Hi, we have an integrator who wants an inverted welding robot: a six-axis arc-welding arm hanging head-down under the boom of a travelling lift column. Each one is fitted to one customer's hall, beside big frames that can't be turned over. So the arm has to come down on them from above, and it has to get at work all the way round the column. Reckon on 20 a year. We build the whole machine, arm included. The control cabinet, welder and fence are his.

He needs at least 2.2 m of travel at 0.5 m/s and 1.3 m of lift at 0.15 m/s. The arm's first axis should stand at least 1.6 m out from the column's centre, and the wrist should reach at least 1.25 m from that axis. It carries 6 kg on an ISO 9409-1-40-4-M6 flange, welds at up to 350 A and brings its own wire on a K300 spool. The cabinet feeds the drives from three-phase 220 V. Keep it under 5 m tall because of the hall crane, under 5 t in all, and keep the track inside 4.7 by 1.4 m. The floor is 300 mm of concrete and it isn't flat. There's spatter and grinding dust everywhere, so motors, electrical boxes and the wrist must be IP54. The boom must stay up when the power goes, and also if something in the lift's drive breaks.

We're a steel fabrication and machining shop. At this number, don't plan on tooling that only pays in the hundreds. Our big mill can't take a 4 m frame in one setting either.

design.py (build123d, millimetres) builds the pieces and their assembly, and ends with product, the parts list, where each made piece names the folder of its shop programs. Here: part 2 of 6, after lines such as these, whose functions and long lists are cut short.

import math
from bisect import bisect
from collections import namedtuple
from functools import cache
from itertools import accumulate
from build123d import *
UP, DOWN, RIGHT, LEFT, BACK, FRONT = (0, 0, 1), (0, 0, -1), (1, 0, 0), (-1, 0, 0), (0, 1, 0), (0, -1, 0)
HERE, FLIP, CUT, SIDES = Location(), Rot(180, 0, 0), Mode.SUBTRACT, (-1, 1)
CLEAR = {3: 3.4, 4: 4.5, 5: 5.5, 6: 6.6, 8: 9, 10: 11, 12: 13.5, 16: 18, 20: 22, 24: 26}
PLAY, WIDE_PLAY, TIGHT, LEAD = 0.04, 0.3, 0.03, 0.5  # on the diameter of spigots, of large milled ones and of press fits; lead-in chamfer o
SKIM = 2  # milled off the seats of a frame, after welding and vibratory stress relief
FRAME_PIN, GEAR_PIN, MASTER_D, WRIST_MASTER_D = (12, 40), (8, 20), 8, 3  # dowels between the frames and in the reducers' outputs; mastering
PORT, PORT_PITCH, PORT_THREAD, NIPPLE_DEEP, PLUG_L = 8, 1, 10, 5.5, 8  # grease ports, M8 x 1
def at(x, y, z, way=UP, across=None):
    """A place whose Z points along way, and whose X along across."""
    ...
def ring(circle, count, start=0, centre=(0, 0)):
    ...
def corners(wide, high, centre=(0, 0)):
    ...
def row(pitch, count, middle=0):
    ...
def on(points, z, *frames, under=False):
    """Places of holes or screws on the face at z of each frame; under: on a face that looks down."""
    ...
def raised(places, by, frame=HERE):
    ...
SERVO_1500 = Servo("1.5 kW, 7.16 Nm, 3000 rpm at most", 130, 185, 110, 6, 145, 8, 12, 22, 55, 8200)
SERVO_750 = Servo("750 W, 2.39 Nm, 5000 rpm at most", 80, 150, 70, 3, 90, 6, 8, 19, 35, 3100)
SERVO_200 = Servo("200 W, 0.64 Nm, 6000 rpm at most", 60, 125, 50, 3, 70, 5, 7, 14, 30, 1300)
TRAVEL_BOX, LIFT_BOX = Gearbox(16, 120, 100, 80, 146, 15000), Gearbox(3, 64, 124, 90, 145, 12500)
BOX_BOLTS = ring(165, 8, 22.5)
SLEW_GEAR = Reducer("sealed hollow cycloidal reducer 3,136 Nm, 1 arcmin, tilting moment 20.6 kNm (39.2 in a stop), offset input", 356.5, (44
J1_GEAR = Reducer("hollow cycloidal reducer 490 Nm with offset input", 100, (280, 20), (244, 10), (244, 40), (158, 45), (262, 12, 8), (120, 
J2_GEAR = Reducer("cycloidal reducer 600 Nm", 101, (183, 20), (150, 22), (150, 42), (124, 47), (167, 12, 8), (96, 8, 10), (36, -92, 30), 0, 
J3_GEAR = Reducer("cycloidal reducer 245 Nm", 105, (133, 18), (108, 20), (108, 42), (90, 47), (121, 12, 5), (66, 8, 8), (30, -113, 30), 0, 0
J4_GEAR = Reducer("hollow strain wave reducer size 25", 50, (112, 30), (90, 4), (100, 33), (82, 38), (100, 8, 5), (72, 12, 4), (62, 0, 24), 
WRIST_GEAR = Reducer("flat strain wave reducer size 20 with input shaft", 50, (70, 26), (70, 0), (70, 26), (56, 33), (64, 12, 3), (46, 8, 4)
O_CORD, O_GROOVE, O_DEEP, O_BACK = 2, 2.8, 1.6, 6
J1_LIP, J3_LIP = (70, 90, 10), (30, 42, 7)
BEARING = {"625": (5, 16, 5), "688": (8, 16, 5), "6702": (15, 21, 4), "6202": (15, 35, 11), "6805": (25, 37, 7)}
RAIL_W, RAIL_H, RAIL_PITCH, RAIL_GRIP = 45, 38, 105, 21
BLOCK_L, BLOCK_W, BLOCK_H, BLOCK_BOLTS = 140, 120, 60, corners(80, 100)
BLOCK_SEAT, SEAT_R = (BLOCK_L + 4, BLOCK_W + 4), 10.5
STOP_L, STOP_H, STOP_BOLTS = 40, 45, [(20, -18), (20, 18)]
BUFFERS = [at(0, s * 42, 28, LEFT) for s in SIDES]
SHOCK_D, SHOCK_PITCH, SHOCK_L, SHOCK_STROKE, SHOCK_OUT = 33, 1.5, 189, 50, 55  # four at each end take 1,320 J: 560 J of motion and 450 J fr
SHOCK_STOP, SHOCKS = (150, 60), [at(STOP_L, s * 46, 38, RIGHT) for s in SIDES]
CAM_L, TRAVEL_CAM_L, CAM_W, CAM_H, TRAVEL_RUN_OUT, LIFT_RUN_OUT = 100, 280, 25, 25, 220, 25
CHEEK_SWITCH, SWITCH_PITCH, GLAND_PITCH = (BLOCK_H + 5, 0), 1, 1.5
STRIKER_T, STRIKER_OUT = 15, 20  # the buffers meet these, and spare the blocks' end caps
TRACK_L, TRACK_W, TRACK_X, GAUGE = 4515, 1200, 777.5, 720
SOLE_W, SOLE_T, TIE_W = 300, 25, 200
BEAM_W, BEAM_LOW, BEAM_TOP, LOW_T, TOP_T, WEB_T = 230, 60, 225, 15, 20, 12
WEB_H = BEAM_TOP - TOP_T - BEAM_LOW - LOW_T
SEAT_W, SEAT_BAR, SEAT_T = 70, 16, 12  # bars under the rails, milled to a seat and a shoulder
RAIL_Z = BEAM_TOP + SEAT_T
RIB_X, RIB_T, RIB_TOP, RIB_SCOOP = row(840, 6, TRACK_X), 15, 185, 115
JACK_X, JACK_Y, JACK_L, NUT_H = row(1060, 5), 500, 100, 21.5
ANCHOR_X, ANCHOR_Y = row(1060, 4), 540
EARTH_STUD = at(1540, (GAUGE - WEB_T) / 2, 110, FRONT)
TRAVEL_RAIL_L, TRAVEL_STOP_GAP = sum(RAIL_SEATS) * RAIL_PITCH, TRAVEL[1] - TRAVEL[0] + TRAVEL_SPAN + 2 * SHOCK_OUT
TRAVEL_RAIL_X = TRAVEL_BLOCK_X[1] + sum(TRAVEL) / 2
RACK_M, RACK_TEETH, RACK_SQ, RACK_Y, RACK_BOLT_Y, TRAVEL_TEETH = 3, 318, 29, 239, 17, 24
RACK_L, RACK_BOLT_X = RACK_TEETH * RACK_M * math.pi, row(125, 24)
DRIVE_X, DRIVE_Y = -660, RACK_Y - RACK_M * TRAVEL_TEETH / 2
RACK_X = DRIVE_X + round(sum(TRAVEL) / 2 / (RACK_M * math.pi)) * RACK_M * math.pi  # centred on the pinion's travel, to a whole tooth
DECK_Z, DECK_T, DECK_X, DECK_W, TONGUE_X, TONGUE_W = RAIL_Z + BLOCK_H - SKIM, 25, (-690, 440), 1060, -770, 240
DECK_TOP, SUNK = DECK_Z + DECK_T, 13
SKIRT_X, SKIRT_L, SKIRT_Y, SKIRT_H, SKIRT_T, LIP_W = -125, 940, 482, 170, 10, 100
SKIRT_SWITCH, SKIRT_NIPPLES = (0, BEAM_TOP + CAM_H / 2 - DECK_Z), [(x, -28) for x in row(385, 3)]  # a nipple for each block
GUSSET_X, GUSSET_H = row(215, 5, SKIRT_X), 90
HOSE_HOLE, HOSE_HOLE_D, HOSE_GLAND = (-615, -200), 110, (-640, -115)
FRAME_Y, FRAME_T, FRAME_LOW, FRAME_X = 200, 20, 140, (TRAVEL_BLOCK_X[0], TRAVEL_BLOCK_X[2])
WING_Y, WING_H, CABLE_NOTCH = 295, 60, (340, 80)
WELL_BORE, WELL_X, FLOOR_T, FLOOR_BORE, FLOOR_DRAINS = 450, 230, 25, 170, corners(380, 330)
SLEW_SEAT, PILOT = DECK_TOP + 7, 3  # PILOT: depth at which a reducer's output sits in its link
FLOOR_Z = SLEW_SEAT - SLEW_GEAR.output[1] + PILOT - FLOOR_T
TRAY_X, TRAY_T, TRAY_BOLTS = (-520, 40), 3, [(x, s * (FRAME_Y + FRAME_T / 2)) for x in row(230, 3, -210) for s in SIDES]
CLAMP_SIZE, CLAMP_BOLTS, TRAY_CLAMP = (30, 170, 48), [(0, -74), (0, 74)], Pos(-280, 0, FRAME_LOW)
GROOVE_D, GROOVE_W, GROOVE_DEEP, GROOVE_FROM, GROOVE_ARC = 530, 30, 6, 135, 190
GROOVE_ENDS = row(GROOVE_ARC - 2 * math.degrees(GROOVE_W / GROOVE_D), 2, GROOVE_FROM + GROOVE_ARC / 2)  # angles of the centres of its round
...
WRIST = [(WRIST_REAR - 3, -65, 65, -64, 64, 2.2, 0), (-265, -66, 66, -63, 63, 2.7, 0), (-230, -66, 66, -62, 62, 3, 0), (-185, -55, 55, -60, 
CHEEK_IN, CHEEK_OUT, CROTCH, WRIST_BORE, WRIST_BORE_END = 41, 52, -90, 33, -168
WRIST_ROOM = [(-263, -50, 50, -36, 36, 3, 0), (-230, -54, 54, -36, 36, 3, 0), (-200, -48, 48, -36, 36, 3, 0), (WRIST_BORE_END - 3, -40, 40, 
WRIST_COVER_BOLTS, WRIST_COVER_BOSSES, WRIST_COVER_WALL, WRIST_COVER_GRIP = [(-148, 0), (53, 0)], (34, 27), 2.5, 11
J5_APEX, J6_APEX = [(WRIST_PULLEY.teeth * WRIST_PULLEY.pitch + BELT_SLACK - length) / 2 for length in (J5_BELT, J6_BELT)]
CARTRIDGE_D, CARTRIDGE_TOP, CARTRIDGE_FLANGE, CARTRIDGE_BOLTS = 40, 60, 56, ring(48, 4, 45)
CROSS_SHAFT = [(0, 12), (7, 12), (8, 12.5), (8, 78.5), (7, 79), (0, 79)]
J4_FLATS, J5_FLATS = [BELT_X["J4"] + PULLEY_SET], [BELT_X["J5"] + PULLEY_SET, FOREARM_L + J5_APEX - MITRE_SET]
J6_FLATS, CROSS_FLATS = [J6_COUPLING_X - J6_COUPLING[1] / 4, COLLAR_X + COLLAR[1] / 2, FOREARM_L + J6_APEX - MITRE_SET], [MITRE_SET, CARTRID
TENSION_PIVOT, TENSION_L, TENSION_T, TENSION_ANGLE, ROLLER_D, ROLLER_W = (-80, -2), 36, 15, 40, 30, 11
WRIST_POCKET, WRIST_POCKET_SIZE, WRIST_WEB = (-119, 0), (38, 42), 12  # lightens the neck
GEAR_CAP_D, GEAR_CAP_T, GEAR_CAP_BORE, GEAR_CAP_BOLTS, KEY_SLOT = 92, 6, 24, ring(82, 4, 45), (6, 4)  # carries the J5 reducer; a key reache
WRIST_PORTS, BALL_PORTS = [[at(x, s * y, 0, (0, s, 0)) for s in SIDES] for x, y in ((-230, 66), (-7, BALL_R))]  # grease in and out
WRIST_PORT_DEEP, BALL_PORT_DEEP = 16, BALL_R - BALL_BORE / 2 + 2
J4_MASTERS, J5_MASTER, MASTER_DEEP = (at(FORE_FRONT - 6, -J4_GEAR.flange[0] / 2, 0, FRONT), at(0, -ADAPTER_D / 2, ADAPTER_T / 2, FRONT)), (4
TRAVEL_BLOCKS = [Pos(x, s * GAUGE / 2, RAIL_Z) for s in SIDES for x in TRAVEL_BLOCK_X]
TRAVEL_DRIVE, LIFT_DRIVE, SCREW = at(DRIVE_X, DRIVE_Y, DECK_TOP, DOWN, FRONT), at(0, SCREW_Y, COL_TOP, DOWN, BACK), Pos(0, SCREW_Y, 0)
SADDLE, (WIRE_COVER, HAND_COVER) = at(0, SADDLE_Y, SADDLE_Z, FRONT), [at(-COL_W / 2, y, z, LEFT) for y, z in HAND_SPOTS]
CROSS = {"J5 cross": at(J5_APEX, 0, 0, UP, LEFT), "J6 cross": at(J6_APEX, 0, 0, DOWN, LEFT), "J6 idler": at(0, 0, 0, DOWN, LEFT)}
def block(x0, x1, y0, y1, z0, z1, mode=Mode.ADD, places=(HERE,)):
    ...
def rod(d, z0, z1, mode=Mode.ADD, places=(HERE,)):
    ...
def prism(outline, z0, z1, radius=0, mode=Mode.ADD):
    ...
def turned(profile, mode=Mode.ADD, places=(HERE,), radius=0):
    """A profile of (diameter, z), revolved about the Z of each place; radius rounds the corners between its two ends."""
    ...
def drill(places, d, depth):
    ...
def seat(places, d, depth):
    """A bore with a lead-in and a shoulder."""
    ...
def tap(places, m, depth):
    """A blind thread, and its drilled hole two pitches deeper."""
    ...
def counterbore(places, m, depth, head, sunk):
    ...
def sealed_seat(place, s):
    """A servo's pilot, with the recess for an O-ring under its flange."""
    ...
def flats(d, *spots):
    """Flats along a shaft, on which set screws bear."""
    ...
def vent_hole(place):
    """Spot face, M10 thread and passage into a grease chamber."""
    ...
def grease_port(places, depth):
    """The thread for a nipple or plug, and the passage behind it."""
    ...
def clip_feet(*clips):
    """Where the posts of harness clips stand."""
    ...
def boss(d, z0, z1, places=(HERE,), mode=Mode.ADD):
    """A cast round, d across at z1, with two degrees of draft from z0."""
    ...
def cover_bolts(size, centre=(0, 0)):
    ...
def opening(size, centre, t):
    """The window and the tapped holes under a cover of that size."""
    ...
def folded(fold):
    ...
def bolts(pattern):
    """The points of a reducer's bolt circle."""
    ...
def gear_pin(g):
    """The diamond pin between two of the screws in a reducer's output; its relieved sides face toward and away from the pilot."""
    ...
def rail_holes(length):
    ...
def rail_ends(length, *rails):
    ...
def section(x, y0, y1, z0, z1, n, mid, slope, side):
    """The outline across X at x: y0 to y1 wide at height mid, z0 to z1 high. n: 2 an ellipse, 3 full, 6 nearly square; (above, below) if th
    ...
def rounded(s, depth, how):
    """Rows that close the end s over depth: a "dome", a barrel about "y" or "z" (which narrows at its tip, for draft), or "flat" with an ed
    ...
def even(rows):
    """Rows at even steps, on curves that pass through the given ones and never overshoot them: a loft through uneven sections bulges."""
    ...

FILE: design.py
def laid(rows, wall, start, end, past):
    rows = [(*r[:5], r[5] if len(r) > 5 else 2.5, r[6] if len(r) > 6 else (r[3] + r[4]) / 2) for r in rows]
    if wall:
        slope = lambda k, i: (rows[min(k + 1, len(rows) - 1)][i] - rows[max(k - 1, 0)][i]) / (rows[min(k + 1, len(rows) - 1)][0] - rows[max(k - 1, 0)][0])
        rows = [(r[0], *(r[i] + wall * math.hypot(1, slope(k, i)) * (1 if i % 2 else -1) for i in range(1, 5)), *r[5:]) for k, r in enumerate(rows)]
    for way, how in ((1, start), (-1, end)):
        first, rest = (rows[0], rows[1:]) if way > 0 else (rows[-1], rows[-2::-1])
        first = (first[0] + way * (wall if how else -past * bool(wall)), *first[1:])
        rows = ((rounded(first, way * max(how[0] - wall, 1), how[1]) if how else [first]) + rest)[::way]
    return even(rows)


def body(rows, wall=0.0, start=None, end=None, side=0, past=1.0, draft=1.5, at=Plane.XY):
    """A smooth solid along X through rows (x, y0, y1, z0, z1, n, mid); n and mid may be left off; mid = z0 (a flat bottom) is for solid bodies with square or dome ends only.
    start, end: (depth, "dome", "y", "z" or "flat") closes that end inside the first or last x, round or with an edge radius, and the next row lies further in than depth; None cuts it square and leaves it open.
    With wall: the room inside, which runs past an open end. side: 1 or -1 gives only what lies above or below mid; a room then reaches 1 past it, so that a half shell is the one less the other. at: where X, Y and Z lie."""
    rows = [(*r[:6], r[6] - side * bool(wall)) for r in laid(rows, wall, start, end, past)]
    near = [(rows[max(k - 1, 0)], rows[min(k + 1, len(rows) - 1)]) for k in range(len(rows))]
    steep = [min(math.hypot(1, max(abs(b[1] - a[1]), abs(b[2] - a[2])) / (b[0] - a[0])), 4) for a, b in near]
    return Solid.make_loft([at * section(*r, math.tan(math.radians(draft)) * s, side) for r, s in zip(rows, steep)])


# ---- Track
def make_sole_plate():
    middle = (TRACK_W - SOLE_W) / 2
    with BuildPart() as p:
        prism(corners(TRACK_L, SOLE_W), 0, SOLE_T)
        drill(on([(x, JACK_Y - middle) for x in JACK_X], SOLE_T), 24, SOLE_T)
        drill(on([(x, ANCHOR_Y - middle) for x in ANCHOR_X], SOLE_T), CLEAR[20], SOLE_T)  # for M20 floor anchors
    return p.part


def make_end_tie():
    with BuildPart() as p:
        prism(corners(TIE_W, TRACK_W - 2 * SOLE_W), 0, SOLE_T)
    return p.part


def make_lower_flange():
    ear = JACK_Y - GAUGE / 2
    with BuildPart() as p:
        prism(corners(TRACK_L, BEAM_W), 0, LOW_T)
        for x in JACK_X:
            prism(corners(90, 100, (x, ear - 15)), 0, LOW_T, 20)
        drill(on([(x, ear) for x in JACK_X], LOW_T), CLEAR[24], LOW_T)
    return p.part


def make_beam_web():
    with BuildPart() as p:
        block(-TRACK_L / 2, TRACK_L / 2, 0, WEB_H, 0, WEB_T)
        drill(on([(EARTH_STUD.position.X - TRACK_X, EARTH_STUD.position.Z - BEAM_LOW - LOW_T)], WEB_T), 10, WEB_T)
    return p.part


def make_front_flange():
    with BuildPart() as p:
        prism(corners(TRACK_L, BEAM_W), 0, TOP_T)
        drill(on(STOP_BOLTS, TOP_T, *rail_ends(TRAVEL_STOP_GAP, Pos(TRAVEL_RAIL_X - TRACK_X, 0))), 12, TOP_T)
        drill(on(rail_holes(TRAVEL_RAIL_L), TOP_T, Pos(TRAVEL_RAIL_X - TRACK_X, 0)), 12, TOP_T)  # tapped together with the rail seats
    return p.part


def make_rail_seat(pitches):
    long = pitches * RAIL_PITCH
    with BuildPart() as p:
        prism(corners(long, SEAT_W), 0, SEAT_BAR)
        block(-long, long, -SEAT_W, RAIL_W / 2, SEAT_T, SEAT_BAR, CUT)  # the welded frame is milled in two settings along the table
        drill(on(rail_holes(long), SEAT_T), 12, SEAT_T)
    return p.part


def make_rack_flange():
    with BuildPart() as p:
        add(make_front_flange())
        drill(on([(RACK_X + x - TRACK_X, RACK_Y + RACK_BOLT_Y - GAUGE / 2) for x in RACK_BOLT_X], TOP_T), CLEAR[8], TOP_T)
    return p.part


def make_cross_rib():
    half, high, low = (GAUGE - WEB_T) / 2, RIB_TOP - BEAM_LOW - LOW_T, RIB_SCOOP - BEAM_LOW - LOW_T
    side = [(half - 12, 0), (half, 12), (half, high), (half - 60, high), (half - 140, low)]
    with BuildPart() as p:
        with BuildSketch() as s:
            Polygon(*side, *[(-y, z) for y, z in side[::-1]], align=None)
            fillet([v for v in s.vertices() if abs(v.Y - low) < 0.1], 150)
        extrude(amount=RIB_T)
        block(-(GAUGE - BEAM_W) / 2 + 1, (GAUGE - BEAM_W) / 2 - 1, -35, 0, 0, RIB_T)
    return p.part


def make_end_stop():
    with BuildPart() as p:
        block(0, STOP_L, -BLOCK_W / 2, BLOCK_W / 2, 0, STOP_H)
        drill(on(STOP_BOLTS, STOP_H), CLEAR[12], STOP_H)
        tap(BUFFERS, 8, 18)
    return p.part


def make_travel_stop():
    wide, high = SHOCK_STOP
    with BuildPart() as p:
        block(0, STOP_L, -wide / 2, wide / 2, 0, high)
        counterbore(on(STOP_BOLTS, high), 12, high, 20, SUNK)
        drill(SHOCKS, SHOCK_D, STOP_L)
    return p.part


def make_striker():
    with BuildPart() as p:
        block(-BLOCK_W / 2, BLOCK_W / 2, 12, BLOCK_H - SKIM, 0, STRIKER_T)
        prism(corners(RAIL_W + 8, 2 * RAIL_H + 8), 0, STRIKER_T, 3, CUT)
    return p.part


def make_limit_cam(length):
    with BuildPart() as p:
        prism(corners(length, CAM_W), 0, CAM_H)
    return p.part


# ---- Carriage
def make_deck():
    with BuildPart() as p:
        prism(corners(DECK_X[1] - DECK_X[0], DECK_W, (sum(DECK_X) / 2, 0)), 0, DECK_T, 10)
        prism(corners(200, TONGUE_W, (TONGUE_X + 100, DRIVE_Y)), 0, DECK_T, 20)
        rod(WELL_BORE, 0, DECK_T, CUT)
        drill(on([HOSE_HOLE], DECK_T), HOSE_HOLE_D, DECK_T)
        drill(on([HOSE_GLAND], DECK_T), 25, DECK_T)
        with BuildSketch(Plane.XY.offset(DECK_T)):
            SlotArc(Edge.make_circle(GROOVE_D / 2, start_angle=GROOVE_ENDS[0], end_angle=GROOVE_ENDS[1]), GROOVE_W)
        extrude(amount=-GROOVE_DEEP, mode=CUT)
        for place in TRAVEL_BLOCKS:
            prism(corners(*BLOCK_SEAT, (place.position.X, place.position.Y)), 0, SKIM, SEAT_R, CUT)
        drill(on([(DRIVE_X, DRIVE_Y)], DECK_T), TRAVEL_BOX.pilot + 1, DECK_T)  # 0.5 a side to set the mesh
        drill(on(BOX_BOLTS, DECK_T, Pos(DRIVE_X, DRIVE_Y)), 12, DECK_T)
        drill(on([DECK_EARTH], DECK_T), 10, DECK_T)
        counterbore(on(BLOCK_BOLTS, DECK_T - RAIL_Z, *TRAVEL_BLOCKS), 12, DECK_T, 20, SUNK)
        drill(on(STAND_BOLTS, -DECK_Z, STAND_AT) + on(OILER_BOLTS, -DECK_Z, OILER_AT), 8, DECK_T)
    return p.part


def make_skirt():
    with BuildPart() as p:
        block(-SKIRT_L / 2, SKIRT_L / 2, -SKIRT_H, 0, 0, SKIRT_T)
        drill(on([SKIRT_SWITCH], SKIRT_T), 12, SKIRT_T)  # takes the limit switch on either side
        drill(on(SKIRT_NIPPLES, SKIRT_T), PORT, SKIRT_T)
    return p.part


def make_skirt_lip():
    with BuildPart() as p:
        prism(corners(SKIRT_L, LIP_W), 0, SKIRT_T)
    return p.part


def make_gusset():
    wide = DECK_W / 2 - SKIRT_Y - SKIRT_T
    with BuildPart() as p:
        prism([(0, 0), (wide, 0), (wide, 30), (12, GUSSET_H), (0, GUSSET_H)], 0, SKIRT_T)
    return p.part


def make_pinion_guard():
    with BuildPart() as p:
        shaft(CUP_D, CUP_D - 2 * CUP_WALL, 0, DECK_Z - CUP_Z)
        block(-CUP_D, CUP_D, CUP_MOUTH[0], CUP_D, 0, CUP_MOUTH[1], CUT)
    return p.part


def make_pinion_pan():
    with BuildPart() as p:
        rod(CUP_D, 0, CUP_WALL)
        drill(on([GREASE_HOLE], CUP_WALL), 6, CUP_WALL)
    return p.part


def make_frame_web():
    with BuildPart() as p:
        block(FRAME_X[0] + FRAME_T / 2, FRAME_X[1] - FRAME_T / 2, FRAME_LOW, DECK_Z, 0, FRAME_T)
        tap([at(x, FRAME_LOW, FRAME_T / 2, FRONT) for x, _ in TRAY_BOLTS[::2]], 6, 12)
    return p.part


def make_end_beam():
    edge, (wide, high) = FRAME_Y + FRAME_T, CABLE_NOTCH
    with BuildPart() as p:
        block(-edge, edge, FRAME_LOW, DECK_Z, 0, FRAME_T)
        block(-WING_Y, WING_Y, DECK_Z - WING_H, DECK_Z, 0, FRAME_T)
        prism(corners(wide, 2 * high, (0, FRAME_LOW)), 0, FRAME_T, 20, CUT)
    return p.part


def make_well_wall():
    with BuildPart() as p:
        block(-FRAME_Y, FRAME_Y, FLOOR_Z - 15, DECK_Z, 0, FRAME_T)
    return p.part


def make_well_floor():
    with BuildPart() as p:
        prism(corners(2 * WELL_X, 2 * FRAME_Y), 0, FLOOR_T)
        rod(FLOOR_BORE, 0, FLOOR_T, CUT)
        seat([Pos(0, 0, FLOOR_T)], SLEW_GEAR.output[0] + WIDE_PLAY / 2, PILOT)
        drill(on(bolts(SLEW_GEAR.out_bolts), FLOOR_T), CLEAR[12], FLOOR_T)
        drill(on(gear_pin(SLEW_GEAR), FLOOR_T, Rot(0, 0, 90)), GEAR_PIN[0], FLOOR_T)
        drill(on(FLOOR_DRAINS, FLOOR_T), CLEAR[6], FLOOR_T)
    return p.part


def make_cable_tray():
    with BuildPart() as p:
        prism(corners(TRAY_X[1] - TRAY_X[0], 2 * (FRAME_Y + FRAME_T), (sum(TRAY_X) / 2, 0)), 0, TRAY_T, 8)
        drill(on(TRAY_BOLTS, TRAY_T) + on(CLAMP_BOLTS, TRAY_T - FRAME_LOW, TRAY_CLAMP), CLEAR[6], TRAY_T)
    return p.part


def make_inlet_stand():
    with BuildPart() as p:
        folded(STAND)
        drill(on(STAND_BOLTS, STAND.thickness), CLEAR[8], STAND.thickness)
        drill(on(INLET_BOLTS, STAND_H), CLEAR[6], STAND.thickness)
    return p.part


# ---- Column; its upright plates take their heights from the floor
def make_column_foot():
    half = [(x, -y) for x, y in FOOT_QUARTER[::-1]] + FOOT_QUARTER
    with BuildPart() as p:
        prism(half + [(-x, -y) for x, y in half], 0, FOOT_T, 40)
        rod(WELL_BORE, 0, SKIM, CUT)
        seat([at(0, 0, SKIM, DOWN)], SLEW_GEAR.pilot[0] + WIDE_PLAY / 2, FOOT_T)
        drill(on(bolts(SLEW_GEAR.case_bolts), FOOT_T), CLEAR[12], FOOT_T)
        drill(on(SLEW_SWITCHES, FOOT_T), 12, FOOT_T)
        drill(on(FOOT_JACKS, FOOT_T), 20, FOOT_T)
        drill(on([FOOT_EARTH], FOOT_T), 10, FOOT_T)
    return p.part


def side_wall():
    with BuildPart() as p:
        prism([(COL_FRONT, COL_Z[0]), *zip(COL_BACK, COL_Z), (COL_FRONT, COL_Z[1])], 0, WALL)
        drill(on([COL_SLING], WALL), SLING_D + 0.1, WALL)
    return p.part


def make_left_wall():
    with BuildPart() as p:
        add(side_wall())
        opening(HAND_SIZE, SIDE_HOLE, WALL)
    return p.part


def make_right_wall():
    guard = Pos(*GUARD_SPOTS[0])
    with BuildPart() as p:
        add(side_wall())
        opening(PANEL_SIZE, PANEL_AT, WALL)
        drill(on([(0, GUARD_PORT)], WALL, guard), GUARD_PORT_D, WALL)
        drill(on(GUARD_BOLTS, WALL, guard), 6, WALL)
        drill(on([WALL_SCREW], WALL), 10, WALL)
    return p.part


def make_front_wall():
    with BuildPart() as p:
        block(-COL_IN / 2, COL_IN / 2, *COL_Z, 0, WALL)
        block(-CHANNEL_W / 2, CHANNEL_W / 2, SHELF_Z, COL_Z[1], 0, WALL, CUT)
    return p.part


def make_back_wall():
    with BuildPart() as p:
        block(-COL_IN / 2, COL_IN / 2, 0, (COL_H - 0.8) / math.cos(LEAN), 0, WALL)
        opening(DOOR_SIZE, DOOR_AT, WALL)
    return p.part


def make_diaphragm(level):
    z = DIAPHRAGM_Z[level]
    back = COL_BACK[0] - (z + DIAPHRAGM_T - COL_Z[0]) * math.tan(LEAN) - WALL / math.cos(LEAN)
    notch = CHANNEL_W / 2 + CHANNEL_T + 0.5
    with BuildPart() as p:
        block(-COL_IN / 2, COL_IN / 2, COL_FRONT + WALL, back, 0, DIAPHRAGM_T)
        prism(corners(*DUCT_SIZE, DUCT), 0, DIAPHRAGM_T, 50, CUT)
        if z > SHELF_Z:
            block(-notch, notch, COL_FRONT, CHANNEL_Y + CHANNEL_BACK_T, 0, DIAPHRAGM_T, CUT)
    return p.part


def make_channel_side():
    with BuildPart() as p:
        block(0, CHANNEL_Y - COL_FRONT - WALL, 0, CHANNEL_L, 0, CHANNEL_T)
    return p.part


def make_channel_back():
    half = CHANNEL_W / 2 + CHANNEL_T
    with BuildPart() as p:
        block(-half, half, SHELF_Z, COL_Z[1], 0, CHANNEL_BACK_T)
        drill(on([BRAKE_GLAND], CHANNEL_BACK_T), 16, CHANNEL_BACK_T)
    return p.part


def make_screw_pad(end):
    low, high = SCREW_PADS[end]
    with BuildPart() as p:
        block(-SCREW_PAD_W / 2, SCREW_PAD_W / 2, 0, high, 0, FACED_T)
        drill(on(SUPPORT_BOLTS[end], FACED_T, Pos(0, -low)), 16, FACED_T)
        if end == "Lower":
            drill(on(ANGLE_BOLTS, FACED_T), 12, FACED_T)
    return p.part


def make_brake_bracket():
    (long, short), half = ANGLE_LEGS, ANGLE_L / 2
    with BuildPart() as p:
        block(-half, half, 0, long, 0, ANGLE_T)
        block(-half, half, 0, ANGLE_T, 0, short)
        drill(on([(0, SUPPORT_H)], ANGLE_T), ANGLE_HOLE, ANGLE_T)
        drill(on(BRAKE_BOLTS, ANGLE_T, at(0, SUPPORT_H, 0, UP, LEFT)), 6, ANGLE_T)
        drill([at(x, ANGLE_T, z, BACK) for x, z in ANGLE_BOLTS], CLEAR[12], ANGLE_T)
    return p.part


def make_cable_bar():
    wide, long, thick = BAR_SIZE
    with BuildPart() as p:
        prism(corners(wide, long, (0, DUCT[1])), 0, thick)
        drill(on(CLAMP_BOLTS, thick), 6, thick)
    return p.part


def make_rail_pad():
    half = LIFT_RAIL_L / 2 - 5
    with BuildPart() as p:
        prism(corners(PAD_L, PAD_W), 0, PAD_T)
        block(-half, half, RAIL_W / 2, PAD_W / 2, PAD_T, PAD_BAR)  # the shoulder that the rail is set against
        drill(on(rail_holes(LIFT_RAIL_L), PAD_T) + on(STOP_BOLTS, PAD_T, *rail_ends(LIFT_RAIL_L)), 12, PAD_T)
    return p.part


def tab_holes(z):
    """Where the tabs of a bellows' end frame are screwed to the edges of a plate."""
    return [at(s * COL_W / 2, SADDLE_Y - SADDLE_T / 2, z, (s, 0, 0)) for s in SIDES]


def make_top_plate():
    with BuildPart() as p:
        block(-COL_W / 2, COL_W / 2, LEDGE_Y, COL_BACK[1], 0, CAP_T)
        opening(HATCH_SIZE, HATCH_AT, CAP_T)
        drill(on([(0, SCREW_Y)], CAP_T), LIFT_BOX.pilot + 1, CAP_T)  # 0.5 a side to line the gearbox up with the screw
        drill(on(BOX_BOLTS, CAP_T, SCREW), 12, CAP_T)
        drill(on([TOP_GLAND], CAP_T), 20, CAP_T)
        tap(tab_holes(TAB), 5, 12)
    return p.part


def make_bellows_shelf():
    with BuildPart() as p:
        block(-COL_W / 2, COL_W / 2, LEDGE_Y, COL_FRONT, 0, CAP_T)
        tap(tab_holes(CAP_T - TAB), 5, 12)
    return p.part


def make_sling_tube():
    with BuildPart() as p:
        rod(SLING_D, -SLING_L / 2, SLING_L / 2)
        rod(SLING_D - 2 * SLING_WALL, -SLING_L / 2, SLING_L / 2, CUT)
    return p.part


def cover(size):
    prism(corners(*size), 0, COVER_T, 8)
    drill(on(cover_bolts(size), COVER_T), CLEAR[6], COVER_T)


def make_service_door():
    with BuildPart() as p:
        cover(DOOR_SIZE)
    return p.part


def make_top_hatch():
    with BuildPart() as p:
        cover(HATCH_SIZE)
    return p.part


def make_connector_panel():
    with BuildPart() as p:
        cover(PANEL_SIZE)
        for spot in HEAVY_SOCKETS:  # cut-out of a size 24B bulkhead housing
            prism(corners(35, 112, spot), 0, COVER_T, 3, CUT)
            drill(on(HEAVY_BOLTS, COVER_T, Pos(*spot)), 4, COVER_T)
        drill(on(ROUND_SOCKETS, COVER_T), 20.5, COVER_T)
    return p.part


# ---- Saddle and boom
def make_nut_bracket():
    with BuildPart() as p:
        block(-BRACKET_W / 2, BRACKET_W / 2, SADDLE_Y - SKIM - SCREW_Y, SUPPORT_H - 8, 0, BRACKET_H)
        seat([FLIP], NUT_D, BRACKET_H)
        tap(on(NUT_BOLTS, 0, under=True), 10, 22)
        tap(on(BRACKET_BOLTS, 0, at(0, SADDLE_Y - SKIM - SCREW_Y, BRACKET_H / 2, FRONT)), 12, 26)
    return p.part


def make_saddle():
    ends = [SADDLE.inverse() * h for s in SIDES for h in tab_holes(SADDLE_Z + s * (SADDLE_H / 2 - TAB))]
    with BuildPart() as p:
        prism(corners(COL_W, SADDLE_H), 0, SADDLE_T)
        for centre in BLOCK_SPOTS:
            prism(corners(*BLOCK_SEAT[::-1], centre), 0, SKIM, SEAT_R, CUT)
        prism(corners(*BRACKET_SEAT), 0, SKIM, SEAT_R, CUT)
        counterbore(on(SADDLE_BOLTS + BRACKET_BOLTS, SADDLE_T), 12, SADDLE_T, 20, SUNK)
        drill(on(ROOT_BOLTS, SADDLE_T), 16, SADDLE_T)
        drill(on(ROOT_DOWELS, SADDLE_T), FRAME_PIN[0], SADDLE_T)
        drill(on([SADDLE_CABLE], SADDLE_T), 30, SADDLE_T)
        tap(ends, 5, 12)
    return p.part


def make_saddle_cheek():
    with BuildPart() as p:
        block(0, COL_FRONT - SADDLE_Y - 5, -SADDLE_H / 2, SADDLE_H / 2, 0, CHEEK_T)
        drill(on([CHEEK_SWITCH], CHEEK_T), 12, CHEEK_T)  # takes the limit switch on either side
        drill(on(CHEEK_NIPPLES, CHEEK_T), PORT, CHEEK_T)
    return p.part


def make_root_plate():
    with BuildPart() as p:
        prism(corners(COL_W, SADDLE_H), 0, FACED_T)
        prism(corners(300, 380), 0, FACED_T, 40, CUT)
        drill(on(ROOT_BOLTS, FACED_T), CLEAR[16], FACED_T)
        drill(on(ROOT_DOWELS, FACED_T), FRAME_PIN[0], FACED_T)
    return p.part


def boom_side():
    with BuildPart() as p:
        prism([(BOOM_TIP, BOOM_TOP), (BOOM_TIP, BOOM_UNDER), (BOOM_KINK, BOOM_UNDER), (ROOT_Y, BOOM_ROOT_LOW), (ROOT_Y, BOOM_TOP)], 0, SKIN)
        drill(on(BOOM_SLINGS, SKIN), SLING_D + 0.1, SKIN)
    return p.part


def make_boom_left():
    with BuildPart() as p:
        add(boom_side())
        for centre in HAND_SPOTS:
            opening(HAND_SIZE, centre, SKIN)
        drill(on(SPOOL_BOLTS, SKIN, Pos(*SPOOL_SPOT)), 8, SKIN)
    return p.part


def make_hand_cover():
    with BuildPart() as p:
        cover(HAND_SIZE)
    return p.part


def make_wire_cover():
    with BuildPart() as p:
        cover(HAND_SIZE)
        rod(20.5, 0, COVER_T, CUT)
    return p.part


def make_boom_right():
    guard = Pos(*GUARD_SPOTS[1])
    with BuildPart() as p:
        add(boom_side())
        drill(on([(0, GUARD_PORT)], SKIN, guard), GUARD_PORT_D, SKIN)
        drill(on(GUARD_BOLTS, SKIN, guard), 6, SKIN)
    return p.part


def make_boom_top():
    with BuildPart() as p:
        block(-BOOM_IN / 2, BOOM_IN / 2, 0, ROOT_Y - BOOM_TIP - SKIN, 0, SKIN)
    return p.part


def make_boom_belly():
    start = BOOM_TIP + SKIN
    with BuildPart() as p:
        folded(BELLY)
        drill(on([(J1_Y - start, 0)], SKIN), ARM_BORE, SKIN)
    return p.part


def make_boom_tip():
    with BuildPart() as p:
        block(-BOOM_IN / 2, BOOM_IN / 2, 0, BOOM_TOP - BOOM_UNDER, 0, SKIN)
    return p.part

def make_boom_rib(station):
    drop = max(BOOM_RIB_Y[station] - SKIN - BOOM_KINK, 0) * math.tan(BELLY_ANGLE)
    high = BOOM_TOP - SKIN - BOOM_UNDER + drop - (SKIN / math.cos(BELLY_ANGLE) if drop else SKIN)
    with BuildPart() as p:
        block(-BOOM_IN / 2, BOOM_IN / 2, -high, 0, 0, SKIN)
        prism(corners(BOOM_IN - 140, high - 70, (0, -high / 2)), 0, SKIN, 40, CUT)
    return p.part


def make_arm_pad():
    with BuildPart() as p:
        prism(corners(ARM_PAD, ARM_PAD), 0, FACED_T, 15)
        rod(DRUM_D, 0, FACED_T, CUT)
        drill(on(ARM_BOLTS, FACED_T), 20, FACED_T)
        drill(on(ARM_DOWELS, FACED_T), FRAME_PIN[0], FACED_T)
    return p.part


def make_guard_rear():
    with BuildPart() as p:
        block(GUARD_BACK_T, GUARD_W, 0, GUARD_H, 0, GUARD_T)
        fillet(p.edges().filter_by(Axis.Z).group_by(Axis.X)[-1].sort_by(Axis.Y)[-1], GUARD_R)
    return p.part


def make_guard_front():
    with BuildPart() as p:
        add(make_guard_rear())
        drill(on(CHAIN_BOLTS, GUARD_T), CLEAR[6], GUARD_T)
    return p.part


def make_guard_rim():
    with BuildPart() as p:
        folded(GUARD_RIM)
    return p.part


def make_guard_mount():
    with BuildPart() as p:
        prism(corners(GUARD_DEEP + 46, GUARD_H + 10, (0, GUARD_H / 2)), 0, GUARD_BACK_T, 5)
        drill(on([(0, GUARD_PORT)], GUARD_BACK_T), GUARD_PORT_D, GUARD_BACK_T)
        drill(on(GUARD_BOLTS, GUARD_BACK_T), CLEAR[6], GUARD_BACK_T)
    return p.part


def make_chain_plate():
    with BuildPart() as p:
        prism(CHAIN_PLATE, 0, CHAIN_PLATE_T, 4)
        drill(on(CHAIN_BOLTS, CHAIN_PLATE_T), CLEAR[6], CHAIN_PLATE_T)
    return p.part


# ---- Arm base
def make_arm_plate():
    with BuildPart() as p:
        prism(corners(ARM_PLATE, ARM_PLATE), 0, ARM_PLATE_T, 30)
        rod(ARM_BORE, 0, ARM_PLATE_T, CUT)
        drill(on(ARM_BOLTS, ARM_PLATE_T), CLEAR[20], ARM_PLATE_T)
        drill(on(DRUM_BOLTS, ARM_PLATE_T), CLEAR[10], ARM_PLATE_T)
        drill(on(ARM_DOWELS + DRUM_DOWELS, ARM_PLATE_T), FRAME_PIN[0], ARM_PLATE_T)
    return p.part


def drum_skin(stock=0):
    with BuildPart() as p:
        rod(DRUM_D, -2 * stock, DRUM_H + 2 * stock)
        with BuildSketch(Plane(JBOX_FACE).offset(stock)):
            RectangleRounded(*JBOX_PAD, 10)
        with BuildSketch(Plane(JBOX_FACE).offset(-40)):
            RectangleRounded(JBOX_PAD[0] + 4, JBOX_PAD[1] + 4, 12)
        loft()
    return p.part


def drum_room(past=0):
    inside, ledge, neck = DRUM_D - 2 * DRUM_WALL, DRUM_SEAT + DRUM_FLANGE, DRUM_H - DRUM_FLANGE
    with BuildPart() as p:
        turned([(0, -past), (inside, -past), (inside, DRUM_SEAT - 19), (GEAR_PLATE_D - 6, DRUM_SEAT - 12), (GEAR_PLATE_D - 6, DRUM_SEAT - 4), (DRUM_BORE, DRUM_SEAT - 4),
                (DRUM_BORE, ledge), (inside, ledge + 18), (inside, neck - 18), (DRUM_BORE, neck), (DRUM_BORE, DRUM_H + past), (0, DRUM_H + past)], radius=4)
        drill(on(ring(DRUM_BORE, 4, 45), ledge), 46, 14)
    return p.part


def make_base_drum():
    with BuildPart() as p:
        add(drum_skin())
        add(drum_room(), mode=CUT)
        rod(GEAR_PLATE_D, 0, DRUM_SEAT, CUT)
        tap(on(GEAR_PLATE_BOLTS, DRUM_SEAT, under=True), 8, 16)
        tap(on(DRUM_BOLTS, DRUM_H), 10, 20)
        drill(on(DRUM_EARS, DRUM_SEAT + DRUM_FLANGE), CLEAR[6], DRUM_FLANGE)
        tap(on(JBOX_BOLTS, 0, JBOX_FACE), 6, 12)
        drill(on(JBOX_PORTS, 0, JBOX_FACE), DRUM_PORT_D, 34)
        drill(on(DRUM_DOWELS, DRUM_H), FRAME_PIN[0], FRAME_PIN[1] / 2)
        drill(SKIRT_HOLES, J1_PORT_HOLE, 15)
        block(-MASTER_D / 2, MASTER_D / 2, GEAR_PLATE_D / 2, DRUM_D, 0, MASTER_D, CUT)
    return p.part


def make_gear_plate():
    g, t, motor = J1_GEAR, GEAR_PLATE_T, Pos(J1_GEAR.offset, 0) * FLIP
    with BuildPart() as p:
        rod(GEAR_PLATE_D - WIDE_PLAY, 0, t)
        seat([Pos(0, 0, t)], g.pilot[0] + WIDE_PLAY / 2, g.pilot[1] + 0.5)
        rod(g.bore, 0, t, CUT)
        seat([Pos(0, 0, t - g.pilot[1] - 0.5)], *J1_LIP[1:])
        sealed_seat(motor, SERVO_1500)
        drill([motor], 42, t)
        tap(on(bolts(g.case_bolts), t), 8, 18)
        tap(on(ring(SERVO_1500.circle, 4, 45), 0, motor), 8, 15)
        drill(on(GEAR_PLATE_BOLTS, t), CLEAR[8], t)
        grease_port(J1_PORTS, J1_PORT_DEEP)
        drill(on([(-J1_PORT_R, 0)], t), CLEAR[8], t - J1_PORT_Z + 5)
        drill(on([(0, J1_PORT_R)], t), 10, t)  # for the expansion cup
    return p.part


def make_junction_back():
    with BuildPart() as p:
        prism(corners(JBOX_SIZE[0] + 20, JBOX_SIZE[1] + 20), 0, JBOX_END, 10)
        drill(on(JBOX_BOLTS, JBOX_END), CLEAR[6], JBOX_END)
        drill(on(JBOX_PORTS, JBOX_END), JBOX_PORT_D, JBOX_END)
        drill(on(BOARD_HOLES, JBOX_END, Pos(0, BOARD_Y)), 3, JBOX_END)
        drill(on([JBOX_EARTH], JBOX_END), 5, JBOX_END)
    return p.part


def make_junction_sleeve():
    with BuildPart() as p:
        prism(corners(*JBOX_SIZE), 0, JBOX_L, 2 * JBOX_WALL)
        prism(corners(JBOX_SIZE[0] - 2 * JBOX_WALL, JBOX_SIZE[1] - 2 * JBOX_WALL), 0, JBOX_L, JBOX_WALL, CUT)
        drill(on(STRIP_BOLTS, 0, STRIP_WALL), CLEAR[4], JBOX_WALL)
    return p.part


def make_junction_frame():
    with BuildPart() as p:
        prism(corners(*JBOX_SIZE), 0, JBOX_END, 2 * JBOX_WALL)
        prism(corners(JBOX_SIZE[0] - 32, JBOX_SIZE[1] - 28), 0, JBOX_END, 20, CUT)
        drill(on(LID_BOLTS, JBOX_END), 5, JBOX_END)
    return p.part


def make_junction_lid():
    with BuildPart() as p:
        prism(corners(*JBOX_SIZE), 0, COVER_T, 2 * JBOX_WALL)
        drill(on(LID_BOLTS, COVER_T), CLEAR[5], COVER_T)
        drill(on(BUTTONS, COVER_T), BUTTON_D, COVER_T)
    return p.part


def make_brake_board():
    with BuildPart() as p:
        prism(corners(*BOARD_SIZE), 0, BOARD_T)
        drill(on(BOARD_HOLES, BOARD_T), 3.2, BOARD_T)
        drill(on(CELL_PEGS, BOARD_T, Pos(*CELL_AT)), 2.64, BOARD_T)
    return p.part


# ---- Rotating column
def make_turret_disc():
    with BuildPart() as p:
        rod(DISC_D, 0, DISC_T)
        seat([Pos(0, 0, DISC_T)], J1_GEAR.output[0], PILOT)
        rod(CABLE_TUBE[0] + WIDE_PLAY / 2, 0, DISC_T, CUT)
        drill(on(bolts(J1_GEAR.out_bolts), DISC_T), CLEAR[10], DISC_T)
        drill(on(TURRET_BOLTS, DISC_T), 10, DISC_T)
        drill(on(TURRET_DOWELS, DISC_T), TURRET_PIN[0], DISC_T)
        drill([Pos(0, 0, DISC_T - PILOT)], CABLE_TUBE[0] + 2 * O_GROOVE, O_DEEP)  # this O-ring shuts the grease chamber below
        drill(on(gear_pin(J1_GEAR), DISC_T, Rot(0, 0, -90)), GEAR_PIN[0], DISC_T)
        drill(on([J1_MASTER], DISC_T), MASTER_D, DISC_T)
    return p.part


def make_cable_tube():
    with BuildPart() as p:
        shaft(*CABLE_TUBE)
        chamfer(p.edges().group_by(Axis.Z)[-1].sort_by(SortBy.RADIUS)[-1], LEAD)
    return p.part


def bowl(inset):
    points = [(x - inset * (1 - r / BOWL[0][0]), 0, max(r - inset, 0)) for r, x in BOWL]
    side = Edge.make_spline([Vector(q) for q in points], [Vector(RIGHT), Vector(DOWN)])
    axis = Wire.make_polygon([points[-1], (points[0][0], 0, 0), points[0]], close=False)
    return Solid.revolve(Rot(-90, 0, 0) * Face(Wire([side, *axis.edges()])), 360, Axis.X)


@cache
def turret_skin():
    with BuildPart() as p:
        add(body(LUG, end=(SHOULDER_R, "z")))
        add(bowl(0))
        turned([(0, 7), (TURRET_FLANGE_D, 7), (TURRET_FLANGE_D, -TURRET_FLANGE_T - 1), (2 * BOWL[0][0] - 10, -BOWL[0][1] - 2), (0, -BOWL[0][1] - 2)], places=[TURRET_TOP])
        boss(SHOULDER_PAD, 0, GEAR_SEAT + 3, [Pos(*J2_SPOT)])
        boss(SHOULDER_PAD, 0, J2_MOTOR_FACE - 3, [Pos(*J2_SPOT)])
        boss(BOSS_D, 1 - GEAR_SEAT, 0, [J2_MASTER])
        boss(BOSS_D, -40, 0, BOWL_BOSSES)
    return p.part


@cache
def turret_room():
    with BuildPart() as p:
        add(body(LUG_ROOM, start=(8, "flat"), end=(8, "flat")))
        add(bowl(TURRET_WALL))
        rod(56, -18, 38, places=[Pos(160, -140)])
        rod(2 * (BOWL[0][0] - TURRET_WALL) - 12, -30, 70, places=[TURRET_TOP])
        rod(J1_GEAR.bore, -290, -190, places=[TURRET_TOP])  # cable way
    return p.part


def shoulder_bore():
    with BuildPart() as p:
        turned([(0, -80), (97, -80), (100, -15), (180, -13), (190, -7), (190, 22), (180, 28), (99, 30), (96, 100), (0, 100)], places=[Pos(*J2_SPOT)], radius=4)
    return p.part


def make_turret():
    g, hub = J2_GEAR, Pos(*J2_SPOT)
    gear, motor = hub * Pos(0, 0, GEAR_SEAT), hub * Pos(0, 0, J2_MOTOR_FACE) * FLIP
    with BuildPart() as p:
        add(turret_skin())
        add(turret_room(), mode=CUT)
        add(shoulder_bore(), mode=CUT)
        block(-20, 0, -300, 200, -200, 200, CUT)
        rod(SHOULDER_PAD + 6, 0, 6, CUT, [gear, motor])
        seat([gear], g.pilot[0], g.pilot[1] + 1)
        sealed_seat(motor, SERVO_1500)
        tap(on(bolts(g.case_bolts), 0, gear) + on(ring(SERVO_1500.circle, 4, 45), 0, motor), 8, 18)
        tap(on(CAP_BOLTS, 0, motor), 5, 10)
        counterbore(on(TURRET_BOLTS, -TURRET_FLANGE_T - 10, TURRET_TOP, under=True), 10, TURRET_FLANGE_T + 10, 19, 10)
        drill(on(TURRET_DOWELS, 0, TURRET_TOP), *TURRET_PIN)
        vent_hole(J2_VENT)
        grease_port([J2_PORT], J2_PORT_DEEP)
        drill([J2_MASTER], MASTER_D, MASTER_D)
        tap(BOWL_BOSSES, 8, 12)
    return p.part


def plug_z(servo):
    """How far behind a servo's flange its plug lies."""
    return servo.length - servo.square * 0.13


def make_motor_cap():
    with BuildPart() as p:
        prism(corners(CAP_SQ, CAP_SQ), 0, CAP_L, 30)
        fillet(p.edges().group_by(Axis.Z)[-1], 16)
        rod(SHOULDER_PAD - 10, 0, 5)
        prism(corners(CAP_SQ - 2 * CAP_WALL, CAP_SQ - 2 * CAP_WALL), 0, CAP_L - 14, 30 - CAP_WALL, CUT)
        prism(corners(CAP_SQ - 24, CAP_SQ - 24), 0, CAP_L - 4, 18, CUT)
        drill(on(CAP_BOLTS, 5), CLEAR[5], 5)
        for x in row(14, 7):  # cooling slots
            prism(corners(7, 84, (x, 0)), CAP_L - 4, CAP_L, 3, CUT)
        with BuildSketch(at(0, -CAP_SQ / 2, plug_z(SERVO_1500) - 2, FRONT)):  # room for the plug and the fingers that lock it
            RectangleRounded(64, 50, 10)
        extrude(amount=-2 * CAP_WALL, mode=CUT)
    return p.part


# ---- Link arm
@cache
def link_skin():
    with BuildPart() as p:
        add(body(LINK, start=(-LINK[0][0], "z"), end=(LINK[-1][0] - LINK_L, "z")))
        boss(LINK_BOSS_D, LINK_MID, LINK_BOSS_Z + 3, [Pos(LINK_PORTS[0], 0)])
        boss(18, -12, 0, clip_feet(*LINK_CLIPS))
        for x, gear, recess in LINK_HUBS:
            boss(gear.output[0] + 20, LINK_MID, LINK_FACE - 3, [Pos(x, 0)])
            boss(recess - 10, LINK_BOSS_Z, LINK_MID + 1, [Pos(x, 0)], CUT)
            boss(LINK_RELIEF, LINK_FACE - 3, LINK_FACE + 10, [Pos(x, 0)], CUT)
    return p.part


@cache
def link_room():
    with BuildPart() as p:
        add(body(LINK_ROOM, LINK_WALL, start=(18, "flat"), end=(18, "flat")))
        rod(LINK_BOSS_D - 4, LINK_BOSS_Z - 20, LINK_BOSS_Z, CUT, [Pos(LINK_PORTS[0], 0)])
        boss(LINK_PORT_D, LINK_MID, LINK_FACE - 30, [Pos(x, 0) for x in LINK_PORTS])
        boss(LINK_PORT_D, LINK_MID, LINK_BOSS_Z + 30, [Pos(LINK_PORTS[0], 0)])
    return p.part


def make_link_arm():
    cap = Pos(LINK_PORTS[0], 0, LINK_BOSS_Z)
    with BuildPart() as p:
        add(link_skin())
        add(link_room(), mode=CUT)
        for x, gear, recess in LINK_HUBS:
            face = at(x, 0, LINK_FACE, DOWN)
            rod(gear.output[0] + 26, 0, 5, CUT, [face])
            seat([face], gear.output[0], PILOT)
            rod(recess, LINK_FLOOR, LINK_BOSS_Z, CUT, [Pos(x, 0)])
            drill([face], CLEAR[8], LINK_FLOOR - LINK_FACE)
            drill(on(bolts(gear.out_bolts), 0, face), CLEAR[gear.out_bolts[2]], LINK_FLOOR - LINK_FACE)
            drill(on(gear_pin(gear), 0, face), GEAR_PIN[0], LINK_FLOOR - LINK_FACE)
        rod(LINK_BOSS_D + 6, 0, 5, CUT, [cap])
        tap(on(LINK_CAP_BOLTS, 0, cap), 4, 10)
        drill(on(LINK_MASTERS, LINK_BOSS_Z), MASTER_D, LINK_BOSS_Z - LINK_FACE)
        drill(clip_feet(*LINK_CLIPS), 6, 16)
    return p.part


def make_link_cap():
    with BuildPart() as p:
        rod(LINK_BOSS_D - 2, 0, LINK_CAP_H)
        fillet(p.edges().sort_by(Axis.Z)[-1], 22)
        rod(LINK_PORT_D + 10, 0, LINK_CAP_H - 4, CUT)
        counterbore(on(LINK_CAP_BOLTS, LINK_CAP_H), 4, LINK_CAP_H, 8.5, LINK_CAP_H - 8)
    return p.part


# ---- Forearm
@cache
def forearm_skin():
    flange, back = J4_GEAR.flange[0], FORE_FRONT - FORE_FLANGE_T
    with BuildPart() as p:
        add(body(FOREARM))
        turned([(0, J3_MOTOR_FACE - 3), (2 * ELBOW_R - 10, J3_MOTOR_FACE - 3), (2 * ELBOW_R, 0), (2 * ELBOW_R - 10, GEAR_SEAT + 3), (0, GEAR_SEAT + 3)], places=[Pos(*J3_SPOT)])
        turned([(0, back - 7), (FORE_NECK - 14, back - 7), (flange, back - 2), (flange, FORE_FRONT + 3), (0, FORE_FRONT + 3)], places=[AXIAL])
        boss(BOSS_D, 1 - GEAR_SEAT, 0, [Pos(*J3_MASTER, GEAR_SEAT - 1), *clip_feet(ELBOW_CLIP)])
        for side in SIDES:
            boss(EAR_D, 0, side * EAR_T / 2, on(FORE_EARS, 0))
    return p.part


@cache
def forearm_room():
    with BuildPart() as p:
        add(body(FORE_ROOM, FORE_WALL, start=(14, "flat"), end=(12, "flat")))
        for z0, z1 in ((-70, -40), (30, 70)):
            rod(2 * ELBOW_R - 14, z0, z1, CUT, [Pos(*J3_SPOT)])
        rod(BOSS_D + 4, 30, 70, CUT, [Pos(*J3_MASTER) * Pos(0, 6)])
        rod(FORE_CORE[0], FORE_REAR - 45, -60, places=[AXIAL])
        rod(FORE_CORE[1], 200, FORE_FRONT + 50, places=[AXIAL])
    return p.part


def make_forearm():
    gear, motor = Pos(*J3_SPOT, GEAR_SEAT), at(*J3_SPOT, J3_MOTOR_FACE, DOWN)
    front, rear = at(FORE_FRONT, 0, 0, RIGHT), at(FORE_REAR, 0, 0, LEFT)
    with BuildPart() as p:
        add(forearm_skin())
        add(forearm_room(), mode=CUT)
        rod(240, 0, 6, CUT, [gear, motor, front, rear])
        seat([gear], J3_GEAR.pilot[0], J3_GEAR.pilot[1] + 1)
        seat([motor], SERVO_750.spigot, SERVO_750.step + 1)
        seat(raised([gear], -J3_GEAR.pilot[1] - 1), *J3_LIP[1:])
        drill([gear], 34, GEAR_SEAT - J3_MOTOR_FACE)
        tap(on(bolts(J3_GEAR.case_bolts), 0, gear), 5, 14)
        tap(on(ring(SERVO_750.circle, 4, 45), 0, motor), 6, 14)
        seat([front], J4_GEAR.pilot[0], J4_GEAR.pilot[1] + 0.5)
        turned([(d, z - FORE_FLANGE_T) for d, z in ((FORE_NECK, 0), (130, 0), (130, -10), (FORE_NECK, -10))], CUT, [front])
        drill(on(bolts(J4_GEAR.case_bolts), 0, front), CLEAR[5], FORE_FLANGE_T)
        seat([rear], BEARING["6805"][1], BEARING["6805"][2] - PILOT)  # the bearing also centres the belt case
        tap(on(CASE_BOLTS, 0, rear), 8, 18)
        vent_hole(J3_VENT)
        grease_port([J3_PORT], J3_PORT_DEEP)
        drill(on([J3_MASTER], GEAR_SEAT - 1), MASTER_D, MASTER_D)
        drill(J4_MASTERS[:1], WRIST_MASTER_D, MASTER_DEEP)
        tap(clip_feet(ELBOW_CLIP), 6, 10)
        block(-EAR_D, EAR_D / 2 + 3, 0, EAR_D, -EAR_T, EAR_T, CUT, [Pos(*REAR_EAR)])
        turned(corners(2 * EAR_D, EAR_D + 2, (2 * NECK_EAR[1] + EAR_D, NECK_EAR[0])), CUT, [AXIAL])
    return p.part


def case_outline(inset=0):
    wide, waist, front = CASE_W / 2 - inset, CASE_WAIST / 2 - inset, FORE_REAR - inset
    j4, j5, j6 = (x + inset for x, _ in CASE_FACES.values())
    return [(front, -wide), (front, wide), (j4, wide), (j4, waist), (j6, waist), (j6, -waist), (j5, -waist), (j5, -wide)]


def make_belt_case():
    front, motors = at(FORE_REAR, 0, 0, RIGHT), [at(x, y, 0, LEFT, UP) for x, y in CASE_FACES.values()]
    with BuildPart() as p:
        prism(case_outline(), -CASE_H / 2, CASE_H / 2)
        prism(case_outline(CASE_WALL), CASE_FLOOR - CASE_H / 2, CASE_H / 2, CASE_R, CUT)
        seat([front], BEARING["6805"][1], PILOT)
        drill([front], 33, CASE_WALL)
        drill(on(CASE_BOLTS, 0, front), CLEAR[8], CASE_WALL)
        drill(motors, SERVO_200.spigot, CASE_WALL + 3)
        drill(on(ring(SERVO_200.circle, 4, 45), 0, motors[2]), 5, CASE_WALL + 8)
        tap(on(SLIDE_BOLTS, 0, *motors[:2]), 4, CASE_WALL)
        tap(on(CASE_LID_BOLTS, CASE_H / 2), 4, 10)
        drill(on(FEEDER_PLATE_BOLTS, -CASE_H / 2, under=True), 6, CASE_FLOOR)
    return p.part


def make_motor_slide():
    s = SERVO_200
    with BuildPart() as p:
        prism(corners(CASE_H, s.square), 0, SLIDE_T, 3)
        rod(s.spigot + WIDE_PLAY, 0, SLIDE_T, CUT)
        drill(on(ring(s.circle, 4, 45), SLIDE_T), s.screw, SLIDE_T)
        with BuildSketch():
            with Locations(*SLIDE_BOLTS):
                SlotCenterToCenter(SLIDE_STROKE, CLEAR[4], rotation=90)
        extrude(amount=SLIDE_T, mode=CUT)
    return p.part


def make_belt_case_lid():
    with BuildPart() as p:
        prism(case_outline(), 0, 2, 1)
        drill(on(CASE_LID_BOLTS, 2), CLEAR[4], 2)
    return p.part


def make_feeder_plate():
    with BuildPart() as p:
        prism(corners(*FEEDER_PLATE), 0, FEEDER_PLATE_T)
        drill(on(FEEDER_PLATE_BOLTS + FEEDER_BOLTS, FEEDER_PLATE_T), CLEAR[6], FEEDER_PLATE_T)
    return p.part


def shaft(outside, bore, rear, front):
    rod(outside, rear, front)
    if bore:
        rod(bore, rear, front, CUT)


def shouldered(tube, shoulders, slip=0):
    d, bore, rear, front = tube
    outside = [(d - 2 * LEAD, rear), (d - slip, rear + LEAD), (d - slip, shoulders[0]), (d + 2, shoulders[0]), (d + 2, shoulders[1]), (d, shoulders[1]), (d, front - LEAD), (d - 2 * LEAD, front)]
    turned([(bore, rear), *outside, (bore, front)])


def make_j4_tube():
    with BuildPart() as p:
        shouldered(J4_TUBE, J4_SHOULDERS, J4_SLIP)
        seat([at(0, 0, J4_TUBE[2], DOWN)], BEARING["6702"][1], NEST_DEEP + 1)  # the outer ring floats
        flats(J4_TUBE[0], *J4_FLATS)
    return p.part


def make_j5_tube():
    with BuildPart() as p:
        shouldered(J5_TUBE, J5_SHOULDERS)
        flats(J5_TUBE[0], *J5_FLATS)
    return p.part


def make_j6_shaft():
    (d, _, rear, front), (tip, _, wide) = J6_SHAFT, BEARING["625"]
    with BuildPart() as p:
        turned([(0, rear), (d - 2 * LEAD, rear), (d, rear + LEAD), (d, front - wide), (tip, front - wide), (tip, front - LEAD), (tip - 2 * LEAD, front), (0, front)])
        flats(d, *J6_FLATS)
    return p.part


def make_bush_spacer():
    with BuildPart() as p:
        shaft(SPACER_D, SPACER_BORE, 0, SPACER_L)
    return p.part


@cache
def make_cross_shaft():
    with BuildPart() as p:
        turned(CROSS_SHAFT)
        flats(8, *CROSS_FLATS)
    return p.part


# ---- Wrist
@cache
def wrist_skin():
    return body(WRIST, end=(WRIST[-1][0], "z"))


@cache
def wrist_room():
    with BuildPart() as p:
        add(body(WRIST_ROOM, start=(8, "flat"), end=(8, "flat")))
        rod(WRIST_BORE - 6, WRIST_REAR - 45, J5_APEX - 19, places=[AXIAL])
        boss(CARTRIDGE_D - 9, 20, 85, [CROSS["J5 cross"], CROSS["J6 cross"]])
    return p.part


def fork_gap():
    with BuildPart() as p:
        with BuildSketch(Plane.XZ) as s:
            Polygon((CROTCH - 1, 0), (CROTCH, -CHEEK_IN), (105, -CHEEK_IN), (106, 0), (105, CHEEK_IN), (CROTCH, CHEEK_IN), align=None)
            fillet([v for v in s.vertices() if v.X == CROTCH], 6)
        extrude(amount=110, both=True)
    return p.part

def make_wrist_housing():
    rear, sides = at(WRIST_REAR, 0, 0, LEFT), [Pos(0, 0, CHEEK_OUT), at(0, 0, -CHEEK_OUT, DOWN)]
    with BuildPart() as p:
        add(wrist_skin())
        add(fork_gap(), mode=CUT)
        add(wrist_room(), mode=CUT)
        block(-320, 100, -100, 100, 0, 20, CUT, sides)
        rod(160, 0, 6, CUT, [rear])
        for z0, z1 in ((WRIST_WEB / 2, CHEEK_OUT), (-CHEEK_OUT, -WRIST_WEB / 2)):
            prism(corners(*WRIST_POCKET_SIZE, WRIST_POCKET), z0, z1, CASE_R, CUT)
        seat([rear], ADAPTER_SPIGOT, PILOT)
        tap(on(ADAPTER_BOLTS, 0, rear), 4, 12)
        seat(raised([rear], -PILOT), *BEARING["6202"][1:])
        drill([rear], WRIST_BORE, WRIST_BORE_END - WRIST_REAR)
        drill([at(WRIST_BORE_END, 0, 0, LEFT)], BEARING["625"][1], BEARING["625"][2] + 2)  # a sliding fit: the outer ring floats
        seat(sides[:1], WRIST_GEAR.body[0], CHEEK_OUT - CHEEK_IN)
        drill(on(GEAR_CAP_BOLTS, CHEEK_OUT), 5, CHEEK_OUT - CHEEK_IN)
        drill(on([J5_MASTER], -CHEEK_IN), WRIST_MASTER_D, CHEEK_OUT - CHEEK_IN)
        grease_port(WRIST_PORTS, WRIST_PORT_DEEP)
        seat(raised(CROSS.values(), CHEEK_OUT), CARTRIDGE_D, CHEEK_OUT - 8)
        tap(on(CARTRIDGE_BOLTS, CHEEK_OUT, *CROSS.values()), 3, CHEEK_OUT - CHEEK_IN)
        tap(on(WRIST_COVER_BOLTS, 0, *sides), 4, CHEEK_OUT - CHEEK_IN)
        tap(on([TENSION_PIVOT], 0, *sides), 5, CHEEK_OUT - CHEEK_IN)
    return p.part
